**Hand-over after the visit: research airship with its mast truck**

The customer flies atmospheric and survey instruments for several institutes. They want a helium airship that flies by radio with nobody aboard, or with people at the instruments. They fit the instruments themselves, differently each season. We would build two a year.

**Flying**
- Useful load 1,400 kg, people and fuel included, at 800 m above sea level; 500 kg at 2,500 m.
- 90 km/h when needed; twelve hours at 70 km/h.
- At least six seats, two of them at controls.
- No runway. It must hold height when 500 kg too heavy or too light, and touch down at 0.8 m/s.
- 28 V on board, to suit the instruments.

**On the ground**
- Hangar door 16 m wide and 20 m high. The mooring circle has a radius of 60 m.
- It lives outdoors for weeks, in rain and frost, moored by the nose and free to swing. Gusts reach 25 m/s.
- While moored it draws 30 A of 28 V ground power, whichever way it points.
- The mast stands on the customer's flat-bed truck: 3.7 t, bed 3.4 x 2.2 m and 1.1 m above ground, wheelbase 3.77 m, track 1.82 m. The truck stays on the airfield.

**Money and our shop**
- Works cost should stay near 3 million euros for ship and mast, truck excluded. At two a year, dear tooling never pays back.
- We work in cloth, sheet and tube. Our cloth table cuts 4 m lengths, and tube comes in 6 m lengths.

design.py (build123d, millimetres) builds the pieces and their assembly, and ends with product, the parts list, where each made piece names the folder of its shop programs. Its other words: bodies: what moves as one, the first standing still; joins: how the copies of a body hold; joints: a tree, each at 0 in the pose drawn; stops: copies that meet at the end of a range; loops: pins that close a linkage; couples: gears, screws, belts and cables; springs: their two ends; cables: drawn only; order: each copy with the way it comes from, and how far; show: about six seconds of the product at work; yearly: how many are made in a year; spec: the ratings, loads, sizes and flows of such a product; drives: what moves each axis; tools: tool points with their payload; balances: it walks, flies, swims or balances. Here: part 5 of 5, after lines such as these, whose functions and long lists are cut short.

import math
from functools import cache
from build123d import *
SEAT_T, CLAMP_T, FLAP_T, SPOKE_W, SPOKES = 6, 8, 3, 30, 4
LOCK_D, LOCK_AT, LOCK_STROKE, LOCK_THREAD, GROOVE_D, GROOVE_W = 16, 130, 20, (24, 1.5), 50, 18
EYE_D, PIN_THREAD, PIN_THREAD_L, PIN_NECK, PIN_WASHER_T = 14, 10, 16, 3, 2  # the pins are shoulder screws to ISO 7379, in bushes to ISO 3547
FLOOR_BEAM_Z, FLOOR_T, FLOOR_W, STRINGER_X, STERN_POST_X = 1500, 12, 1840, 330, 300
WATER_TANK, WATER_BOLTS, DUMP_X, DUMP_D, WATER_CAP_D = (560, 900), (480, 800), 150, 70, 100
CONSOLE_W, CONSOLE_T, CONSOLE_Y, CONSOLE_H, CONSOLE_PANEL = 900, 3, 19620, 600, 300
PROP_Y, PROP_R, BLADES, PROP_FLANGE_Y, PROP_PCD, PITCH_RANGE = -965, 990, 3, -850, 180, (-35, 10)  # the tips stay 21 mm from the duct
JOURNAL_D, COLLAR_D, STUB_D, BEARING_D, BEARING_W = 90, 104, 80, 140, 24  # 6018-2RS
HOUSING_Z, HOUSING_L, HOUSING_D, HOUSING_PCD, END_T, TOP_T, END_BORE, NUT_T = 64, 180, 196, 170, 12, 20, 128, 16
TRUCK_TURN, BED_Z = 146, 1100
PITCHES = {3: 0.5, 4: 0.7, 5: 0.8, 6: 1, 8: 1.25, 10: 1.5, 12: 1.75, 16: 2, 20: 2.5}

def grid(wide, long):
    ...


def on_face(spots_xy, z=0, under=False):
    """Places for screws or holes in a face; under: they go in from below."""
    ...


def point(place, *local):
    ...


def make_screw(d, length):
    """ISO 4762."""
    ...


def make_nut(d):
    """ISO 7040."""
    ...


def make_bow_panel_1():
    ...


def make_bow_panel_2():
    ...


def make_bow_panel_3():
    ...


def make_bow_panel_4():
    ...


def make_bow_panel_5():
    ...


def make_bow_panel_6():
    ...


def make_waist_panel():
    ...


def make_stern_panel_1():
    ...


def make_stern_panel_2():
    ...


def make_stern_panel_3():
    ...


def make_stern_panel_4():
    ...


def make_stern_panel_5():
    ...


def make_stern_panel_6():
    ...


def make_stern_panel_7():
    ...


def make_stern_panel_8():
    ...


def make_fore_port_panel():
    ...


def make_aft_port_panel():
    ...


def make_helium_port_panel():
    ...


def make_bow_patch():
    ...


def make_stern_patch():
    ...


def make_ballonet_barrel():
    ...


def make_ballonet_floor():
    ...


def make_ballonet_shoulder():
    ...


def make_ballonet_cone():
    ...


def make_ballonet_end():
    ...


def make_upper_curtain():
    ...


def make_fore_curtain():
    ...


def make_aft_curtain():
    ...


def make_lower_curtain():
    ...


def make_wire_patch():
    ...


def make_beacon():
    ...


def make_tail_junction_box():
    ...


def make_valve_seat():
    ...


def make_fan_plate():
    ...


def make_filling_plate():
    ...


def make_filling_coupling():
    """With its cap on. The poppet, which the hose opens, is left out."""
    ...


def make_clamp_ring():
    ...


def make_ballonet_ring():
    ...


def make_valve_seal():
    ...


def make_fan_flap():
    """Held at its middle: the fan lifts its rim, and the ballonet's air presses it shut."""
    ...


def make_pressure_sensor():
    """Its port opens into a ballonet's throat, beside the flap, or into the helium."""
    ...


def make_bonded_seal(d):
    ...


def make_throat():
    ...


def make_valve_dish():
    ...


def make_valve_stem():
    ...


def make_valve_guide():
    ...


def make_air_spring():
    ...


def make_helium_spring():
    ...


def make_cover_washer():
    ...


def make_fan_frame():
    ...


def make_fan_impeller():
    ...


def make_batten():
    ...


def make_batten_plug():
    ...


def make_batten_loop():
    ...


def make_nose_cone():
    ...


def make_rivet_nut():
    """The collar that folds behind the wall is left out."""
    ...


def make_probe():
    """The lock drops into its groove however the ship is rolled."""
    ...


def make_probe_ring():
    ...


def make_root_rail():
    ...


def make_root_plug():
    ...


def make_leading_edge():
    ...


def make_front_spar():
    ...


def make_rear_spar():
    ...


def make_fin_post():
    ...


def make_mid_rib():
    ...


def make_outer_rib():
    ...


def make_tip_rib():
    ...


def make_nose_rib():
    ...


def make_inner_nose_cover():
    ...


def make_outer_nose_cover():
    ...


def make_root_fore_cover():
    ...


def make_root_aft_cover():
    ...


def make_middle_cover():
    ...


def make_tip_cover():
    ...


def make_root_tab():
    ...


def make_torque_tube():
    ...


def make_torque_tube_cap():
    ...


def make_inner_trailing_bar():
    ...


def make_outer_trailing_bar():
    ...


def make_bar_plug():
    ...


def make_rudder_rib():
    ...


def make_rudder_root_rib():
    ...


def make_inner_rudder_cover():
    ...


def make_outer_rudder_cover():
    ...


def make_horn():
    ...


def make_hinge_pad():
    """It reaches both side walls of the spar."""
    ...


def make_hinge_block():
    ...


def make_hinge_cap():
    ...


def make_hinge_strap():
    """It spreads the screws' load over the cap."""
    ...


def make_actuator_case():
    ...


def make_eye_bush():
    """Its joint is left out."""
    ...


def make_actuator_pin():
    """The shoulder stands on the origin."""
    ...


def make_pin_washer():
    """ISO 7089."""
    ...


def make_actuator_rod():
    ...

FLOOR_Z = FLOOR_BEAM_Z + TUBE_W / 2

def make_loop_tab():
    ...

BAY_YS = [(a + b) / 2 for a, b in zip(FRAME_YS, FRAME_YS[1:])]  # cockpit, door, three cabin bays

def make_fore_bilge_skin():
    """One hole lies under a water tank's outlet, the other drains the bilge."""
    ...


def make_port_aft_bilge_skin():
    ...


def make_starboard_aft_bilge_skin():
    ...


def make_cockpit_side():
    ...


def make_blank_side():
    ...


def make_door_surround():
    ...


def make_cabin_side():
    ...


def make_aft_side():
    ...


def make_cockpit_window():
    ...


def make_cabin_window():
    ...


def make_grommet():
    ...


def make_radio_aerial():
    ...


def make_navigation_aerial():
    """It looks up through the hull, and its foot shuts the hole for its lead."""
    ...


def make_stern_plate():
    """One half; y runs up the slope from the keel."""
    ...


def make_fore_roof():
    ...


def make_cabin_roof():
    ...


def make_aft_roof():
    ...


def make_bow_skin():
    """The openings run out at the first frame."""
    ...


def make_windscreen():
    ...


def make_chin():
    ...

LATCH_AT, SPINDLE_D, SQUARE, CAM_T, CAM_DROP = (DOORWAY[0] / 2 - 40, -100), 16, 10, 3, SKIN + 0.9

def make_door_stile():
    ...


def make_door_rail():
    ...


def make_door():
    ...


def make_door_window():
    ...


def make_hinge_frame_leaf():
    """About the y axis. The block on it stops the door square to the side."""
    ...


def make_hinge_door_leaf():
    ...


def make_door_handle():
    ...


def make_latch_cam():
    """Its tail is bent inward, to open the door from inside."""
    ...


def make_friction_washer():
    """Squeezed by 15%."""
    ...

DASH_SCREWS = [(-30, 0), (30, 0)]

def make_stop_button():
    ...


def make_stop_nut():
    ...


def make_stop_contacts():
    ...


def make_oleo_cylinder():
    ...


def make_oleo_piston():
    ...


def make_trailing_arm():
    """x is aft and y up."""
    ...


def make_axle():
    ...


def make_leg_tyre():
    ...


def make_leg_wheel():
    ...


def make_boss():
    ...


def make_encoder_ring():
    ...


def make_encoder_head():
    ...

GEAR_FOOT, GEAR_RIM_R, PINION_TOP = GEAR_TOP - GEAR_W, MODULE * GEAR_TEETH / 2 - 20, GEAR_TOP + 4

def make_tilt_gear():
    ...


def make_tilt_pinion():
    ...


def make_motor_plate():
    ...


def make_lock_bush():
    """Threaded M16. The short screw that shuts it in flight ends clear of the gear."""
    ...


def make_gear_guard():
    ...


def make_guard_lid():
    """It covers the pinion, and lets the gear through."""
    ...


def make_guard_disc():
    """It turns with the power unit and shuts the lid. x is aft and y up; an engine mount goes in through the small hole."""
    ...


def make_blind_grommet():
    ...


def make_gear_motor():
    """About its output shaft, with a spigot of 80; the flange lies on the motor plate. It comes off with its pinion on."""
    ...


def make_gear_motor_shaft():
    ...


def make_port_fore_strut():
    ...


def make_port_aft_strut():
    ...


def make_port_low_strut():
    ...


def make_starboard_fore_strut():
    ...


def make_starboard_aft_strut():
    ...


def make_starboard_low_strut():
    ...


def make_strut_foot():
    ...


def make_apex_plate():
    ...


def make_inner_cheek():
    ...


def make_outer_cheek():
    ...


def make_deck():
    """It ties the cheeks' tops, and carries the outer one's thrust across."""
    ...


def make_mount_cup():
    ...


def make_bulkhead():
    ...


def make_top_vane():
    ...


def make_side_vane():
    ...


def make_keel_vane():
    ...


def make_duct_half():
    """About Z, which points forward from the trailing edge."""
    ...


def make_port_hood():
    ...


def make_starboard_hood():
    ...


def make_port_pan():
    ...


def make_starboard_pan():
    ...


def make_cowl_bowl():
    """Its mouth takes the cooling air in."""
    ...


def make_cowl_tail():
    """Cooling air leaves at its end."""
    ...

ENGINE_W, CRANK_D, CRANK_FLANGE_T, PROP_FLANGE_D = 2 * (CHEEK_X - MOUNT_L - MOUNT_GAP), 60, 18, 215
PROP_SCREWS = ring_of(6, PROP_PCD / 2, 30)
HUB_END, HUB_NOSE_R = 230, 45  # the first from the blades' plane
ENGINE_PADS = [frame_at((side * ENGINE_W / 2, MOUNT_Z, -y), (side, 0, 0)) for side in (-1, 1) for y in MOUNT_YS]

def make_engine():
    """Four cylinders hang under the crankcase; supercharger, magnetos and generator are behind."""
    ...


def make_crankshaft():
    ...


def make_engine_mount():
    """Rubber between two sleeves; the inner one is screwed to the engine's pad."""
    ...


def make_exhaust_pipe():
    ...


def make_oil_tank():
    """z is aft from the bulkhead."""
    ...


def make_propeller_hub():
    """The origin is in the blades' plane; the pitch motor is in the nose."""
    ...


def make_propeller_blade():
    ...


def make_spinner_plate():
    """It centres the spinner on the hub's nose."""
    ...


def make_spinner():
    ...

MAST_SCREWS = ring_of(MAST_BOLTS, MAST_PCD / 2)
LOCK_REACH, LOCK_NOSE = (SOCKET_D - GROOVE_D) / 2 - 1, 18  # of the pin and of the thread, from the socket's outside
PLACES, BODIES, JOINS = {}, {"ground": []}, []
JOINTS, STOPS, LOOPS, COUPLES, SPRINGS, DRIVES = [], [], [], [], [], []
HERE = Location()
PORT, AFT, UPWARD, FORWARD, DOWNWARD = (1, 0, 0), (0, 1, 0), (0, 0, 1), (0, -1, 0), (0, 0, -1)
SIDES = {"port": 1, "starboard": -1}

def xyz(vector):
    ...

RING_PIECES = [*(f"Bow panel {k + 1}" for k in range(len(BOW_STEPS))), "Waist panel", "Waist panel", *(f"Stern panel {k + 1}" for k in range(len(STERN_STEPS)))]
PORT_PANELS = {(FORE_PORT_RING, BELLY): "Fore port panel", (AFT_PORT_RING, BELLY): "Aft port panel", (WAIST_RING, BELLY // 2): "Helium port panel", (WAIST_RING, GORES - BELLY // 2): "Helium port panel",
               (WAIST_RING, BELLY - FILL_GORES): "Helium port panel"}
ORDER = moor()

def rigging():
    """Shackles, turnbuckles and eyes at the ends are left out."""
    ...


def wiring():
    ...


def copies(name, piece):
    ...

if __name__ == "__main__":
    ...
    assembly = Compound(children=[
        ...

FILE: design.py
        *copies("Stop button", make_stop_button()),  # Stop button
        *copies("Stop nut", make_stop_nut()),  # Stop nut
        *copies("Stop contacts", make_stop_contacts()),  # Stop contacts
        *copies("Fore bilge skin", make_fore_bilge_skin()),  # Fore bilge skin
        *copies("Port aft bilge skin", make_port_aft_bilge_skin()),  # Port aft bilge skin
        *copies("Starboard aft bilge skin", make_starboard_aft_bilge_skin()),  # Starboard aft bilge skin
        *copies("Radio aerial", make_radio_aerial()),  # Radio aerial
        *copies("Cockpit side", make_cockpit_side()),  # Cockpit side
        *copies("Cockpit window", make_cockpit_window()),  # Cockpit window
        *copies("Cabin side", make_cabin_side()),  # Cabin side
        *copies("Cabin window", make_cabin_window()),  # Cabin window
        *copies("Door surround", make_door_surround()),  # Door surround
        *copies("Blank side", make_blank_side()),  # Blank side
        *copies("Aft side", make_aft_side()),  # Aft side
        *copies("Door", make_door()),  # Door
        *copies("Door window", make_door_window()),  # Door window
        *copies("Door stile", make_door_stile()),  # Door stile
        *copies("Bar plug", make_bar_plug()),  # Bar plug
        *copies("Door rail", make_door_rail()),  # Door rail
        *copies("Door handle", make_door_handle()),  # Door handle
        *copies("Friction washer", make_friction_washer()),  # Friction washer
        *copies("Latch cam", make_latch_cam()),  # Latch cam
        *copies("Cover washer", make_cover_washer()),  # Cover washer
        *copies("Hinge frame leaf", make_hinge_frame_leaf()),  # Hinge frame leaf
        *copies("Hinge door leaf", make_hinge_door_leaf()),  # Hinge door leaf
        *copies("Cabin roof", make_cabin_roof()),  # Cabin roof
        *copies("Fore roof", make_fore_roof()),  # Fore roof
        *copies("Aft roof", make_aft_roof()),  # Aft roof
        *copies("Grommet", make_grommet()),  # Grommet
        *copies("Navigation aerial", make_navigation_aerial()),  # Navigation aerial
        *copies("Stern plate", make_stern_plate()),  # Stern plate
        *copies("Bow skin", make_bow_skin()),  # Bow skin
        *copies("Windscreen", make_windscreen()),  # Windscreen
        *copies("Chin", make_chin()),  # Chin
        *copies("Oleo cylinder", make_oleo_cylinder()),  # Oleo cylinder
        *copies("Oleo piston", make_oleo_piston()),  # Oleo piston
        *copies("Axle", make_axle()),  # Axle
        *copies("Trailing arm", make_trailing_arm()),  # Trailing arm
        *copies("Leg wheel", make_leg_wheel()),  # Leg wheel
        *copies("Leg tyre", make_leg_tyre()),  # Leg tyre
        *copies("Apex plate", make_apex_plate()),  # Apex plate
        *copies("Port fore strut", make_port_fore_strut()),  # Port fore strut
        *copies("Strut foot", make_strut_foot()),  # Strut foot
        *copies("Port aft strut", make_port_aft_strut()),  # Port aft strut
        *copies("Port low strut", make_port_low_strut()),  # Port low strut
        *copies("Motor plate", make_motor_plate()),  # Motor plate
        *copies("Lock bush", make_lock_bush()),  # Lock bush
        *copies("Gear guard", make_gear_guard()),  # Gear guard
        *copies("Guard lid", make_guard_lid()),  # Guard lid
        *copies("Gear motor", make_gear_motor()),  # Gear motor
        *copies("Gear motor shaft", make_gear_motor_shaft()),  # Gear motor shaft
        *copies("Tilt pinion", make_tilt_pinion()),  # Tilt pinion
        *copies("Inner cheek", make_inner_cheek()),  # Inner cheek
        *copies("Outer cheek", make_outer_cheek()),  # Outer cheek
        *copies("Mount cup", make_mount_cup()),  # Mount cup
        *copies("Deck", make_deck()),  # Deck
        *copies("Bulkhead", make_bulkhead()),  # Bulkhead
        *copies("Boss", make_boss()),  # Boss
        *copies("Guard disc", make_guard_disc()),  # Guard disc
        *copies("Top vane", make_top_vane()),  # Top vane
        *copies("Side vane", make_side_vane()),  # Side vane
        *copies("Keel vane", make_keel_vane()),  # Keel vane
        *copies("Duct half", make_duct_half()),  # Duct half
        *copies("Engine", make_engine()),  # Engine
        *copies("Crankshaft", make_crankshaft()),  # Crankshaft
        *copies("Engine mount", make_engine_mount()),  # Engine mount
        *copies("Blind grommet", make_blind_grommet()),  # Blind grommet
        *copies("Exhaust pipe", make_exhaust_pipe()),  # Exhaust pipe
        *copies("Oil tank", make_oil_tank()),  # Oil tank
        *copies("Port hood", make_port_hood()),  # Port hood
        *copies("Port pan", make_port_pan()),  # Port pan
        *copies("Cowl bowl", make_cowl_bowl()),  # Cowl bowl
        *copies("Cowl tail", make_cowl_tail()),  # Cowl tail
        *copies("Propeller hub", make_propeller_hub()),  # Propeller hub
        *copies("Propeller blade", make_propeller_blade()),  # Propeller blade
        *copies("Spinner", make_spinner()),  # Spinner
        *copies("Spinner plate", make_spinner_plate()),  # Spinner plate
        *copies("Tilt gear", make_tilt_gear()),  # Tilt gear
        *copies("Encoder ring", make_encoder_ring()),  # Encoder ring
        *copies("Encoder head", make_encoder_head()),  # Encoder head
        *copies("Starboard fore strut", make_starboard_fore_strut()),  # Starboard fore strut
        *copies("Starboard aft strut", make_starboard_aft_strut()),  # Starboard aft strut
        *copies("Starboard low strut", make_starboard_low_strut()),  # Starboard low strut
        *copies("Starboard hood", make_starboard_hood()),  # Starboard hood
        *copies("Starboard pan", make_starboard_pan()),  # Starboard pan
        *copies("Loop tab", make_loop_tab()),  # Loop tab
        *copies("Waist panel", make_waist_panel()),  # Waist panel
        *copies("Helium port panel", make_helium_port_panel()),  # Helium port panel
        *copies("Upper curtain", make_upper_curtain()),  # Upper curtain
        *copies("Lower curtain", make_lower_curtain()),  # Lower curtain
        *copies("Clamp ring", make_clamp_ring()),  # Clamp ring
        *copies("Valve seat", make_valve_seat()),  # Valve seat
        *copies("Valve guide", make_valve_guide()),  # Valve guide
        *copies("Valve seal", make_valve_seal()),  # Valve seal
        *copies("Valve stem", make_valve_stem()),  # Valve stem
        *copies("Valve dish", make_valve_dish()),  # Valve dish
        *copies("Bonded seal M8", make_bonded_seal(8)),  # Bonded seal M8
        *copies("Helium spring", make_helium_spring()),  # Helium spring
        *copies("Bonded seal M6", make_bonded_seal(6)),  # Bonded seal M6
        *copies("Filling plate", make_filling_plate()),  # Filling plate
        *copies("Filling coupling", make_filling_coupling()),  # Filling coupling
        *copies("Bow panel 6", make_bow_panel_6()),  # Bow panel 6
        *copies("Fore curtain", make_fore_curtain()),  # Fore curtain
        *copies("Bow panel 5", make_bow_panel_5()),  # Bow panel 5
        *copies("Fore port panel", make_fore_port_panel()),  # Fore port panel
        *copies("Throat", make_throat()),  # Throat
        *copies("Ballonet ring", make_ballonet_ring()),  # Ballonet ring
        *copies("Air spring", make_air_spring()),  # Air spring
        *copies("Fan plate", make_fan_plate()),  # Fan plate
        *copies("Fan flap", make_fan_flap()),  # Fan flap
        *copies("Pressure sensor", make_pressure_sensor()),  # Pressure sensor
        *copies("Fan frame", make_fan_frame()),  # Fan frame
        *copies("Fan impeller", make_fan_impeller()),  # Fan impeller
        *copies("Ballonet floor", make_ballonet_floor()),  # Ballonet floor
        *copies("Ballonet barrel", make_ballonet_barrel()),  # Ballonet barrel
        *copies("Ballonet shoulder", make_ballonet_shoulder()),  # Ballonet shoulder
        *copies("Ballonet cone", make_ballonet_cone()),  # Ballonet cone
        *copies("Ballonet end", make_ballonet_end()),  # Ballonet end
        *copies("Stern panel 1", make_stern_panel_1()),  # Stern panel 1
        *copies("Aft curtain", make_aft_curtain()),  # Aft curtain
        *copies("Stern panel 2", make_stern_panel_2()),  # Stern panel 2
        *copies("Aft port panel", make_aft_port_panel()),  # Aft port panel
        *copies("Bow panel 4", make_bow_panel_4()),  # Bow panel 4
        *copies("Bow panel 3", make_bow_panel_3()),  # Bow panel 3
        *copies("Bow panel 2", make_bow_panel_2()),  # Bow panel 2
        *copies("Bow panel 1", make_bow_panel_1()),  # Bow panel 1
        *copies("Stern panel 3", make_stern_panel_3()),  # Stern panel 3
        *copies("Stern panel 4", make_stern_panel_4()),  # Stern panel 4
        *copies("Stern panel 5", make_stern_panel_5()),  # Stern panel 5
        *copies("Stern panel 6", make_stern_panel_6()),  # Stern panel 6
        *copies("Stern panel 7", make_stern_panel_7()),  # Stern panel 7
        *copies("Stern panel 8", make_stern_panel_8()),  # Stern panel 8
        *copies("Bow patch", make_bow_patch()),  # Bow patch
        *copies("Stern patch", make_stern_patch()),  # Stern patch
        *copies("Beacon", make_beacon()),  # Beacon
        *copies("Tail junction box", make_tail_junction_box()),  # Tail junction box
        *copies("Root rail", make_root_rail()),  # Root rail
        *copies("Front spar", make_front_spar()),  # Front spar
        *copies("Rear spar", make_rear_spar()),  # Rear spar
        *copies("Fin post", make_fin_post()),  # Fin post
        *copies("Mid rib", make_mid_rib()),  # Mid rib
        *copies("Outer rib", make_outer_rib()),  # Outer rib
        *copies("Nose rib", make_nose_rib()),  # Nose rib
        *copies("Leading edge", make_leading_edge()),  # Leading edge
        *copies("Tip rib", make_tip_rib()),  # Tip rib
        *copies("Hinge pad", make_hinge_pad()),  # Hinge pad
        *copies("Root plug", make_root_plug()),  # Root plug
        *copies("Inner nose cover", make_inner_nose_cover()),  # Inner nose cover
        *copies("Outer nose cover", make_outer_nose_cover()),  # Outer nose cover
        *copies("Root fore cover", make_root_fore_cover()),  # Root fore cover
        *copies("Root aft cover", make_root_aft_cover()),  # Root aft cover
        *copies("Middle cover", make_middle_cover()),  # Middle cover
        *copies("Tip cover", make_tip_cover()),  # Tip cover
        *copies("Hinge block", make_hinge_block()),  # Hinge block
        *copies("Torque tube", make_torque_tube()),  # Torque tube
        *copies("Horn", make_horn()),  # Horn
        *copies("Rudder rib", make_rudder_rib()),  # Rudder rib
        *copies("Rudder root rib", make_rudder_root_rib()),  # Rudder root rib
        *copies("Torque tube cap", make_torque_tube_cap()),  # Torque tube cap
        *copies("Inner trailing bar", make_inner_trailing_bar()),  # Inner trailing bar
        *copies("Outer trailing bar", make_outer_trailing_bar()),  # Outer trailing bar
        *copies("Inner rudder cover", make_inner_rudder_cover()),  # Inner rudder cover
        *copies("Outer rudder cover", make_outer_rudder_cover()),  # Outer rudder cover
        *copies("Hinge cap", make_hinge_cap()),  # Hinge cap
        *copies("Hinge strap", make_hinge_strap()),  # Hinge strap
        *copies("Eye bush", make_eye_bush()),  # Eye bush
        *copies("Actuator case", make_actuator_case()),  # Actuator case
        *copies("Actuator rod", make_actuator_rod()),  # Actuator rod
        *copies("Actuator pin", make_actuator_pin()),  # Actuator pin
        *copies("Pin washer", make_pin_washer()),  # Pin washer
        *copies("Root tab", make_root_tab()),  # Root tab
        *copies("Wire patch", make_wire_patch()),  # Wire patch
        *copies("Batten", make_batten()),  # Batten
        *copies("Batten plug", make_batten_plug()),  # Batten plug
        *copies("Batten loop", make_batten_loop()),  # Batten loop
        *copies("Rivet nut", make_rivet_nut()),  # Rivet nut
        *copies("Nose cone", make_nose_cone()),  # Nose cone
        *copies("Probe ring", make_probe_ring()),  # Probe ring
        *copies("Probe", make_probe()),  # Probe
        *copies("Nut M5", make_nut(5)),  # Nut M5
        *copies("Nut M10", make_nut(10)),  # Nut M10
        *copies("Nut M16", make_nut(16)),  # Nut M16
        *copies("Nut M20", make_nut(20)),  # Nut M20
        *copies("Screw M3x16", make_screw(3, 16)),  # Screw M3x16
        *copies("Screw M4x35", make_screw(4, 35)),  # Screw M4x35
        *copies("Screw M5x10", make_screw(5, 10)),  # Screw M5x10
        *copies("Screw M5x12", make_screw(5, 12)),  # Screw M5x12
        *copies("Screw M5x16", make_screw(5, 16)),  # Screw M5x16
        *copies("Screw M6x10", make_screw(6, 10)),  # Screw M6x10
        *copies("Screw M6x12", make_screw(6, 12)),  # Screw M6x12
        *copies("Screw M6x16", make_screw(6, 16)),  # Screw M6x16
        *copies("Screw M6x20", make_screw(6, 20)),  # Screw M6x20
        *copies("Screw M8x12", make_screw(8, 12)),  # Screw M8x12
        *copies("Screw M8x16", make_screw(8, 16)),  # Screw M8x16
        *copies("Screw M8x20", make_screw(8, 20)),  # Screw M8x20
        *copies("Screw M8x30", make_screw(8, 30)),  # Screw M8x30
        *copies("Screw M10x30", make_screw(10, 30)),  # Screw M10x30
        *copies("Screw M10x40", make_screw(10, 40)),  # Screw M10x40
        *copies("Screw M10x130", make_screw(10, 130)),  # Screw M10x130
        *copies("Screw M12x16", make_screw(12, 16)),  # Screw M12x16
        *copies("Screw M12x25", make_screw(12, 25)),  # Screw M12x25
        *copies("Screw M12x30", make_screw(12, 30)),  # Screw M12x30
        *copies("Screw M12x35", make_screw(12, 35)),  # Screw M12x35
        *copies("Screw M12x45", make_screw(12, 45)),  # Screw M12x45
        *copies("Screw M12x80", make_screw(12, 80)),  # Screw M12x80
        *copies("Screw M16x30", make_screw(16, 30)),  # Screw M16x30
        *copies("Screw M16x50", make_screw(16, 50)),  # Screw M16x50
        *copies("Screw M16x70", make_screw(16, 70)),  # Screw M16x70
        *copies("Screw M16x120", make_screw(16, 120)),  # Screw M16x120
        *copies("Screw M20x80", make_screw(20, 80)),  # Screw M20x80
    ])


# ---------------------------------------------------------------- parts list
def made(material, finish, *names, **words):
    return {name: {"folder": name.lower().replace(" ", "_"), "material": material, "finish": finish, **words} for name in names}


def bought(what, *parts):
    """Each part of the unit is (name, material, finish, grams, threads...)."""
    return {name: {"bought": what, "material": material, "finish": finish, "grams": grams, **({"threads": sum(threads, [])} if threads else {})} for name, material, finish, grams, *threads in parts}


def threads(d, depth, places, male=False, pitch=None):
    """Down the z axes of the places."""
    return [{"male": male, "d": d, "pitch": pitch or PITCHES[d], "from": xyz(at.position), "to": xyz(point(at, 0, 0, -depth))} for at in places]


HULL, WHITE, DARK, RED = "#e6e2d6 paint", "#f2f0e8 paint", "#2a2a2c paint", "#7a2a24 paint"
TINT, BLACK, STEEL, ALUMINIUM = "#20282e plastic", "black plastic", "zinc steel", "aluminium"
SHEET, PLATE, PROFILE, S355 = "aluminium 5052-H32", "aluminium 6061-T6", "aluminium 6063-T6", "structural steel S355"
PIECES = {
    **made("fabric", "#e6e2d6 plastic", *dict.fromkeys([*RING_PIECES, *PORT_PANELS.values()]), "Bow patch", "Stern patch", "Loop tab", "Batten loop", "Root tab", "Wire patch", "Inner nose cover", "Outer nose cover", "Root fore cover", "Root aft cover",
           "Middle cover", "Tip cover", "Inner rudder cover", "Outer rudder cover"),
    **made("fabric", "#c8c8b8 plastic", "Ballonet barrel", "Ballonet floor", "Ballonet shoulder", "Ballonet cone", "Ballonet end", "Upper curtain", "Lower curtain", "Fore curtain", "Aft curtain"),
    **made("fabric", WHITE, "Chin", "Cowl bowl", "Cowl tail"),
    **made(SHEET, WHITE, "Fore bilge skin", "Port aft bilge skin", "Starboard aft bilge skin", "Cockpit side", "Blank side", "Door surround", "Cabin side", "Aft side", "Stern plate", "Fore roof", "Cabin roof",
           "Aft roof", "Bow skin", "Door", "Port hood", "Starboard hood", "Port pan", "Starboard pan", "Spinner", "Spinner plate", "Nose cone", "Gear guard", "Guard lid", "Guard disc"),
    **made(SHEET, "#77756f paint", "Valve dish", "Console"),
    **made(SHEET, ALUMINIUM, "Throat", "Ballonet ring", "Fuel tank shell", "Fuel tank end", "Rudder rib", "Rudder root rib", "Outer rib", "Nose rib"),
    **made(PLATE, HULL, "Tip rib", "Mid rib", "Hinge pad", "Hinge strap", "Torque tube cap", "Horn", "Valve seat", "Fan plate", "Filling plate"),
    **made(PLATE, WHITE, "Top vane", "Side vane", "Keel vane", "Motor plate", "Lock bush", "Boss", "Housing", "Housing cap"),
    **made(PLATE, ALUMINIUM, "Clamp ring", "Inner cheek", "Outer cheek", "Deck", "Mount cup", "Bulkhead", "Rack plate", "Bearing spacer"),
    **made(PLATE, HULL, "Root rail", "Leading edge", "Front spar", "Rear spar", "Fin post", "Torque tube", "Inner trailing bar", "Outer trailing bar"),
    **made(PROFILE, "#b4b2aa paint", "Batten"),
    **made(PROFILE, WHITE, "Duct half", "Door stile", "Door rail"),
    **made(S355, WHITE, "Frame", "Frame cap", "Keel cap", "Rail cap", "Rail block", "Strut brace", "Leg stay", "Column cap", "Door post", "Keel", "Leg column", "Cockpit longeron", "Cabin longeron", "Waist stub", "Eave boom", "Rail", "Floor beam", "Leg brace", "Roof beam", "Stern post", "Bow pillar", "Sill hoop",
           "Brow hoop", "Pad", "Leg plate", "Strut foot", "Apex plate", *(f"{side.title()} {which} strut" for side in SIDES for which in ("fore", "aft", "low")), "Mast tube"),
    **made(S355, RED, "Mast flange", "Mast top", "Fork base", "Fork cheek", "Socket lug", "Socket", "Jack post", "Jack cap", "Jack stub"),
    **made(S355, DARK, "Trailing arm", "Axle", "Jack beam"),
    **made(S355, STEEL, "Probe ring", "End washer", "Latch cam", "Cover washer"),
    **made("alloy steel 42CrMo4", "blackened steel", "Trunnion", "Tilt gear", "Tilt pinion", "Probe"),  # bar bought quenched and tempered; the teeth are induction hardened
    **made("stainless steel 304", "stainless steel", "Valve stem", "Air spring", "Helium spring"),
    **made("phosphor bronze", "bronze", "Valve guide"),
    **made("acetal (POM)", BLACK, "Hinge block", "Hinge cap"),
    **made("acrylic", TINT, "Cockpit window", "Cabin window", "Door window", "Windscreen"),
    **made("rubber EPDM", "black rubber", "Fan flap", "Friction washer"),
    **made("foam", "black rubber", "Valve seal"),
    **made("plywood", "plywood", "Cockpit floor", "Cabin floor"),
    **made("FR4", "green plastic", "Control board"),
    **{name: {"bought": f"{'ISO4762' if name.startswith('Screw') else 'ISO7040'} {name.split()[1]}"} for name in PLACES if name.startswith(("Screw M", "Nut M"))},
    **bought("blind rivet nut M6, reduced head, sheet 0.5-3, steel", ("Rivet nut", "steel", STEEL, 3.4, threads(6, 6.5, [Pos(0, 0, -7.4)]))),
    **bought("ribbed plug for box tube 20 x 20 x 1.5", ("Bar plug", "LDPE", "white plastic", 2.5)),
    **bought("ribbed plug for box tube 40 x 60 x 2", ("Batten plug", "LDPE", "white plastic", 11)),
    **bought("ribbed plug for box tube 50 x 160 x 2", ("Root plug", "LDPE", "white plastic", 32)),
    **bought("tee nut M8 x 11, four prongs, steel", ("Tee nut", "steel", STEEL, 6.1, threads(8, 11, [Pos(0, 0, 1.5)]))),
    **bought("bonded seal M6, 6.7 x 11 x 1, nitrile", ("Bonded seal M6", "steel", STEEL, 0.35)),
    **bought("bonded seal M8, 8.7 x 14 x 1, nitrile", ("Bonded seal M8", "steel", STEEL, 0.55)),
    **bought("gauge pressure sensor 0 to 1500 Pa, 5 V, port M12", ("Pressure sensor", "aluminium", ALUMINIUM, 80, threads(12, SEAT_T, [HERE], male=True))),
    **bought("aero motor LOM M332C, four-cylinder petrol, 125 kW at 3000 rpm, with starter, fuel pump, silencer and 28 V 100 A generator",
             ("Engine", "aluminium", "#55585c paint", 99000, threads(12, 32, ENGINE_PADS)), ("Exhaust pipe", "stainless steel", "stainless steel", 500),
             ("Crankshaft", "steel", "steel", 14000, threads(12, CRANK_FLANGE_T, on_face(PROP_SCREWS, -PROP_FLANGE_Y)))),
    **bought("three-blade reversing propeller, 1.98 m, with 28 V 3 A pitch motor, gearbox and brushes",
             ("Propeller hub", "aluminium", ALUMINIUM, 12000, threads(8, 20, [Pos(0, 0, HUB_END)])), ("Propeller blade", "beech", DARK, 2600)),
    **bought("bonded engine mount bush 12 x 50 x 54, steel sleeves, 40 Shore A, 0.6 kN/mm", ("Engine mount", "steel", DARK, 260)),
    **bought("dry sump oil tank, 14 litres", ("Oil tank", "aluminium", ALUMINIUM, 3200)),
    **bought("self-locking worm gear motor 24 V 600 W, 10 rpm, 220 N m, 330 peak, keyed shaft 28 mm",
             ("Gear motor", "aluminium", "#55585c paint", 11000),
             ("Gear motor shaft", "steel", "steel", 1300, threads(8, 20, on_face([(0, 0)], GEAR_FOOT + 0.5, under=True)))),
    **bought("ball bearing 6018-2RS, 90 x 140 x 24", ("Bearing inner", "steel", "steel", 420), ("Bearing outer", "steel", "steel", 760)),
    **bought("self-locking shaft nut M90 x 2, to DIN 981", ("Shaft nut", "steel", "steel", 550, threads(JOURNAL_D, NUT_T, [Pos(0, 0, NUT_T)], pitch=2))),
    **bought("absolute magnetic ring encoder, clamp bore 80, 24 V, CAN", ("Encoder ring", "aluminium", ALUMINIUM, 280), ("Encoder head", "aluminium", BLACK, 90)),
    **bought("through-bore slip ring, clamp bore 80, 4 ways 28 V 40 A", ("Slip ring rotor", "aluminium", ALUMINIUM, 400), ("Slip ring stator", "aluminium", BLACK, 700)),
    **bought("linear servo actuator 28 V 12 A, 4.5 kN, 6.5 peak, 50 mm/s, stroke 160, with driver, encoder and brake", ("Actuator case", "aluminium", DARK, 4600), ("Actuator rod", "stainless steel", "stainless steel", 1400)),
    **bought("shoulder screw 12 x 30, M10, ISO 7379, 12.9", ("Actuator pin", "alloy steel 12.9", "blackened steel", 49.1, threads(PIN_THREAD, PIN_THREAD_L - PIN_NECK, [Pos(0, 0, -PIN_NECK)], male=True))),
    "Pin washer": {"bought": f"ISO7089 M{PIN_THREAD}"},
    **bought("wrapped composite bush 12 x 14 x 8", ("Eye bush", "mild steel strip with sintered bronze and PTFE lining", "tin-plated steel", 2.4)),
    **bought("fan motor 28 V 450 W, 3000 rpm, with axial impeller 300 mm, 600 Pa", ("Fan frame", "aluminium", "#77756f paint", 4200), ("Fan impeller", "PA6-GF30", BLACK, 900)),
    **bought("spring lock plunger 16, stroke 20, M24 x 1.5, with 28 V release solenoid", ("Lock body", "steel", STEEL, 1100, threads(LOCK_THREAD[0], LOCK_NOSE, [HERE], True, LOCK_THREAD[1])), ("Lock pin", "steel", "steel", 330)),
    **bought("oleo strut, free to castor, stroke 457, 20 kN", ("Oleo cylinder", "steel", WHITE, 13000), ("Oleo piston", "steel", "chrome", 9000)),
    **bought("aircraft wheel with bearings and tyre 6.00-6", ("Leg wheel", "aluminium", ALUMINIUM, 2600), ("Leg tyre", "rubber", "black rubber", 4200)),
    **bought("trailer wheel with bearings and tyre, 600 x 180", ("Jack wheel", "steel", "#c9b9a0 paint", 8000), ("Jack tyre", "rubber", "black rubber", 9000)),
    **bought("flat-bed truck GAZ-3308", ("Truck chassis", "steel", DARK, 2500000, threads(16, 30, on_face(MAST_SCREWS, BED_Z))), ("Truck cab", "steel", "#e8ecf2 paint", 680000),
             ("Truck side glass", "glass", TINT, 6000), ("Truck windscreen", "glass", TINT, 13000), ("Truck wheel", "steel", DARK, 50000), ("Truck tyre", "rubber", "black rubber", 75000)),
    **bought("ballast bag, 40 kg", ("Ballast bag", "fabric", "#eeeeee paint", 40000)),
    **bought("light aircraft seat with harness", ("Seat", "aluminium", "#3c4454 paint", 8000)),
    **bought("ballast water tank, 200 litres, with inserts, overflow and 28 V dump valve", ("Water tank", "HDPE", "white plastic", 11000, threads(8, 16, on_face(grid(*WATER_BOLTS))))),
    **bought("weld-in filler neck 60 with vented cap", ("Filler", PLATE, ALUMINIUM, 250)),
    **bought("weld-in self-sealing gas coupling DN 50 with cap", ("Filling coupling", PLATE, ALUMINIUM, 450)),
    **bought("weld-in fuel cock with strainer", ("Fuel cock", PLATE, ALUMINIUM, 120)),
    **bought("aluminium stop hinge 80, stops at 90 degrees", ("Hinge frame leaf", "aluminium", ALUMINIUM, 70), ("Hinge door leaf", "aluminium", ALUMINIUM, 30)),
    **bought("T handle with spindle 16 and square 10", ("Door handle", "zinc", "chrome", 290, threads(6, 15, on_face([(0, 0)], 0.2 - CAM_DROP - CAM_T, under=True)))),
    **bought("rubber grommet for a hole of 60", ("Grommet", "rubber", "black rubber", 18)),
    **bought("blind rubber grommet for a hole of 60", ("Blind grommet", "rubber", "black rubber", 30)),
    **bought("aluminium spacer 6 x 10, bore 3.2", ("Board spacer", "aluminium", ALUMINIUM, 0.5)),
    **bought("sealed lead battery 24 V 42 Ah, with 200 A terminal fuse", ("Battery", "PP", BLACK, 29000)),
    **bought("breaker box 28 V 200 A, 16 ways, with relays and generator regulators", ("Breaker box", "aluminium", DARK, 2200)),
    **bought("contactor 28 V 200 A", ("Contactor", "PA6", BLACK, 450)),
    **bought("DC motor driver 28 V 60 A, CAN", ("Tilt driver", "aluminium", ALUMINIUM, 600)),
    **bought("satellite and inertial navigation unit with air data, 28 V 5 W", ("Navigation unit", "aluminium", RED, 400)),
    **bought("radio modem 28 V 20 W, for two aerials", ("Radio modem", "aluminium", DARK, 450)),
    **bought("sealed radio aerial 250 mm, to suit the modem, for bonding", ("Radio aerial", "PC", BLACK, 150)),
    **bought("sealed active satellite navigation aerial, for bonding", ("Navigation aerial", "PC", "white plastic", 200)),
    **bought("outlet box 28 V 30 A, four sockets with breakers of 10 A", ("Outlet box", "aluminium", DARK, 900)),
    **bought("flight display 12 inch, 28 V 30 W", ("Display", "aluminium", BLACK, 2200, threads(5, 12, on_face(DASH_SCREWS, under=True)))),
    **bought("two-axis Hall control stick, 28 V, CAN with 120 ohm terminator, and two inputs for a lever", ("Control stick", "PA6", BLACK, 600, threads(5, 12, on_face(DASH_SCREWS, under=True)))),
    **bought("Hall thrust lever with friction brake and tilt wheel, 5 V", ("Thrust lever", "PA6", BLACK, 500, threads(5, 12, on_face(DASH_SCREWS, under=True)))),
    **bought("latching mushroom stop switch 22 mm, 2 NC", ("Stop button", "PA6", "red plastic", 28, threads(22, 12.5, [Pos(0, 0, -0.5)], male=True, pitch=1.5)),
             ("Stop nut", "PA6", "grey plastic", 4, threads(22, 6, [Pos(0, 0, -CONSOLE_T)], pitch=1.5)), ("Stop contacts", "PA6", "grey plastic", 28)),
    **bought("anti-collision beacon 28 V 20 W", ("Beacon", "PC", "red plastic", 900)),
    **bought("junction box IP67, 5 ways, with 120 ohm CAN terminator", ("Tail junction box", "PC", WHITE, 1500)),
}


def running(angle):
    return dict.fromkeys(("port propeller", "starboard propeller", "fore fan", "aft fan"), angle)


def tilt(angle):
    return {f"{side} tilt": angle for side in SIDES}


def blades(angle):
    return {f"{side} blade 1": angle for side in SIDES}


def rudders(climb, turn):
    """On an X tail every rudder takes a share of both. Both are in mm of the actuators' rods."""
    return {"rudder 1 rod": -climb - turn, "rudder 2 rod": turn - climb, "rudder 3 rod": climb + turn, "rudder 4 rod": climb - turn}


product = {
    "name": "Research airship on its mast truck",
    "yearly": 2,
    "pieces": PIECES,
    "bodies": BODIES,
    "joins": JOINS,
    "joints": JOINTS[::-1],
    "stops": STOPS,
    "loops": LOOPS,
    "couples": COUPLES,
    "springs": SPRINGS,
    "drives": DRIVES,
    "tools": [{"on": "Cabin floor-2", "at": [0, BAY_YS[3], FLOOR_Z + FLOOR_T], "payload_kg": 1400}],
    "balances": True,
    # Main bus, 28 V, 200 A: a generator on each engine and the battery feed the breaker box; on the mast, 40 A come through the slip ring and the 18 mm mast and nose leads (2 x 21 mm2).
    # Drive bus, 28 V, 110 A, behind the contactor, with its returns in the breaker box: each tilt motor (30 A, 45 A peak) hangs on its 60 A driver by a 10 mm lead, and its encoder by a 6 mm lead;
    #   the four rudder actuators (12 A each, with their own drivers, encoders and brakes) hang on the belly harness, which takes drive bus and CAN from the breaker box to the tail junction box.
    # Essential bus, 28 V, 60 A: both fans (16 A each, 8 mm leads, switched by relays from board 3), beacon and dump valves (board 2), displays, stick, radio, navigation unit and the boards (4 A fuse each).
    # Each engine's 18 mm loom carries generator, starter, ignition, throttle and tachometer, and the pitch motor (3 A) from the bridge on board 1 or 2.
    # 5 V, 0.5 A on each board: controller and CAN, on board 3 the ballonets' two pressure sensors, and on board 1 the helium's.
    # Instruments, 28 V, 30 A: the outlet box on the rack has its own breaker in the breaker box.
    # Stick, displays, drivers, actuators, radio and navigation unit share the CAN bus, which is terminated in the stick and in the tail junction box. The stick reads and feeds the thrust lever.
    # The stop button: one contact is in series with the contactor's coil and cuts the drive bus, the other tells board 1, whose relay in the breaker box cuts both engines' ignition.
    "cables": [*rigging(), *wiring()],
    "order": ORDER,
    "show": [{"move": {"lock": LOCK_STROKE, **running(360), **blades(-30)}, "seconds": 0.7},
             {"move": {"cast off": 5000, **running(1080), **tilt(60)}, "seconds": 1.3},
             {"move": {"pitch": 8, **running(1800), **blades(5), **tilt(100), **rudders(65, 0)}, "seconds": 1.3},
             {"move": {"swivel": 25, **running(2520), **tilt(-30), **rudders(0, -70)}, "seconds": 1.5},
             {"move": {"swivel": 0, "pitch": 0, **running(3240), **blades(0), **tilt(0), **rudders(0, 0)}, "seconds": 1.5},
             {"move": {"cast off": 0, **running(3960)}, "seconds": 1}, {"move": {"lock": 0}, "seconds": 0.3}],
    "spec": {"grams": 8050000, "volts": 28,  # airship 3350 kg, truck 3700 kg; mast, outriggers and bags are an estimate
             "loads": [{"on": f"Propeller hub-{k}", "newtons": 4600, "way": list(FORWARD)} for k in (1, 2)]},  # static thrust of 125 kW in a duct of 2 m
}
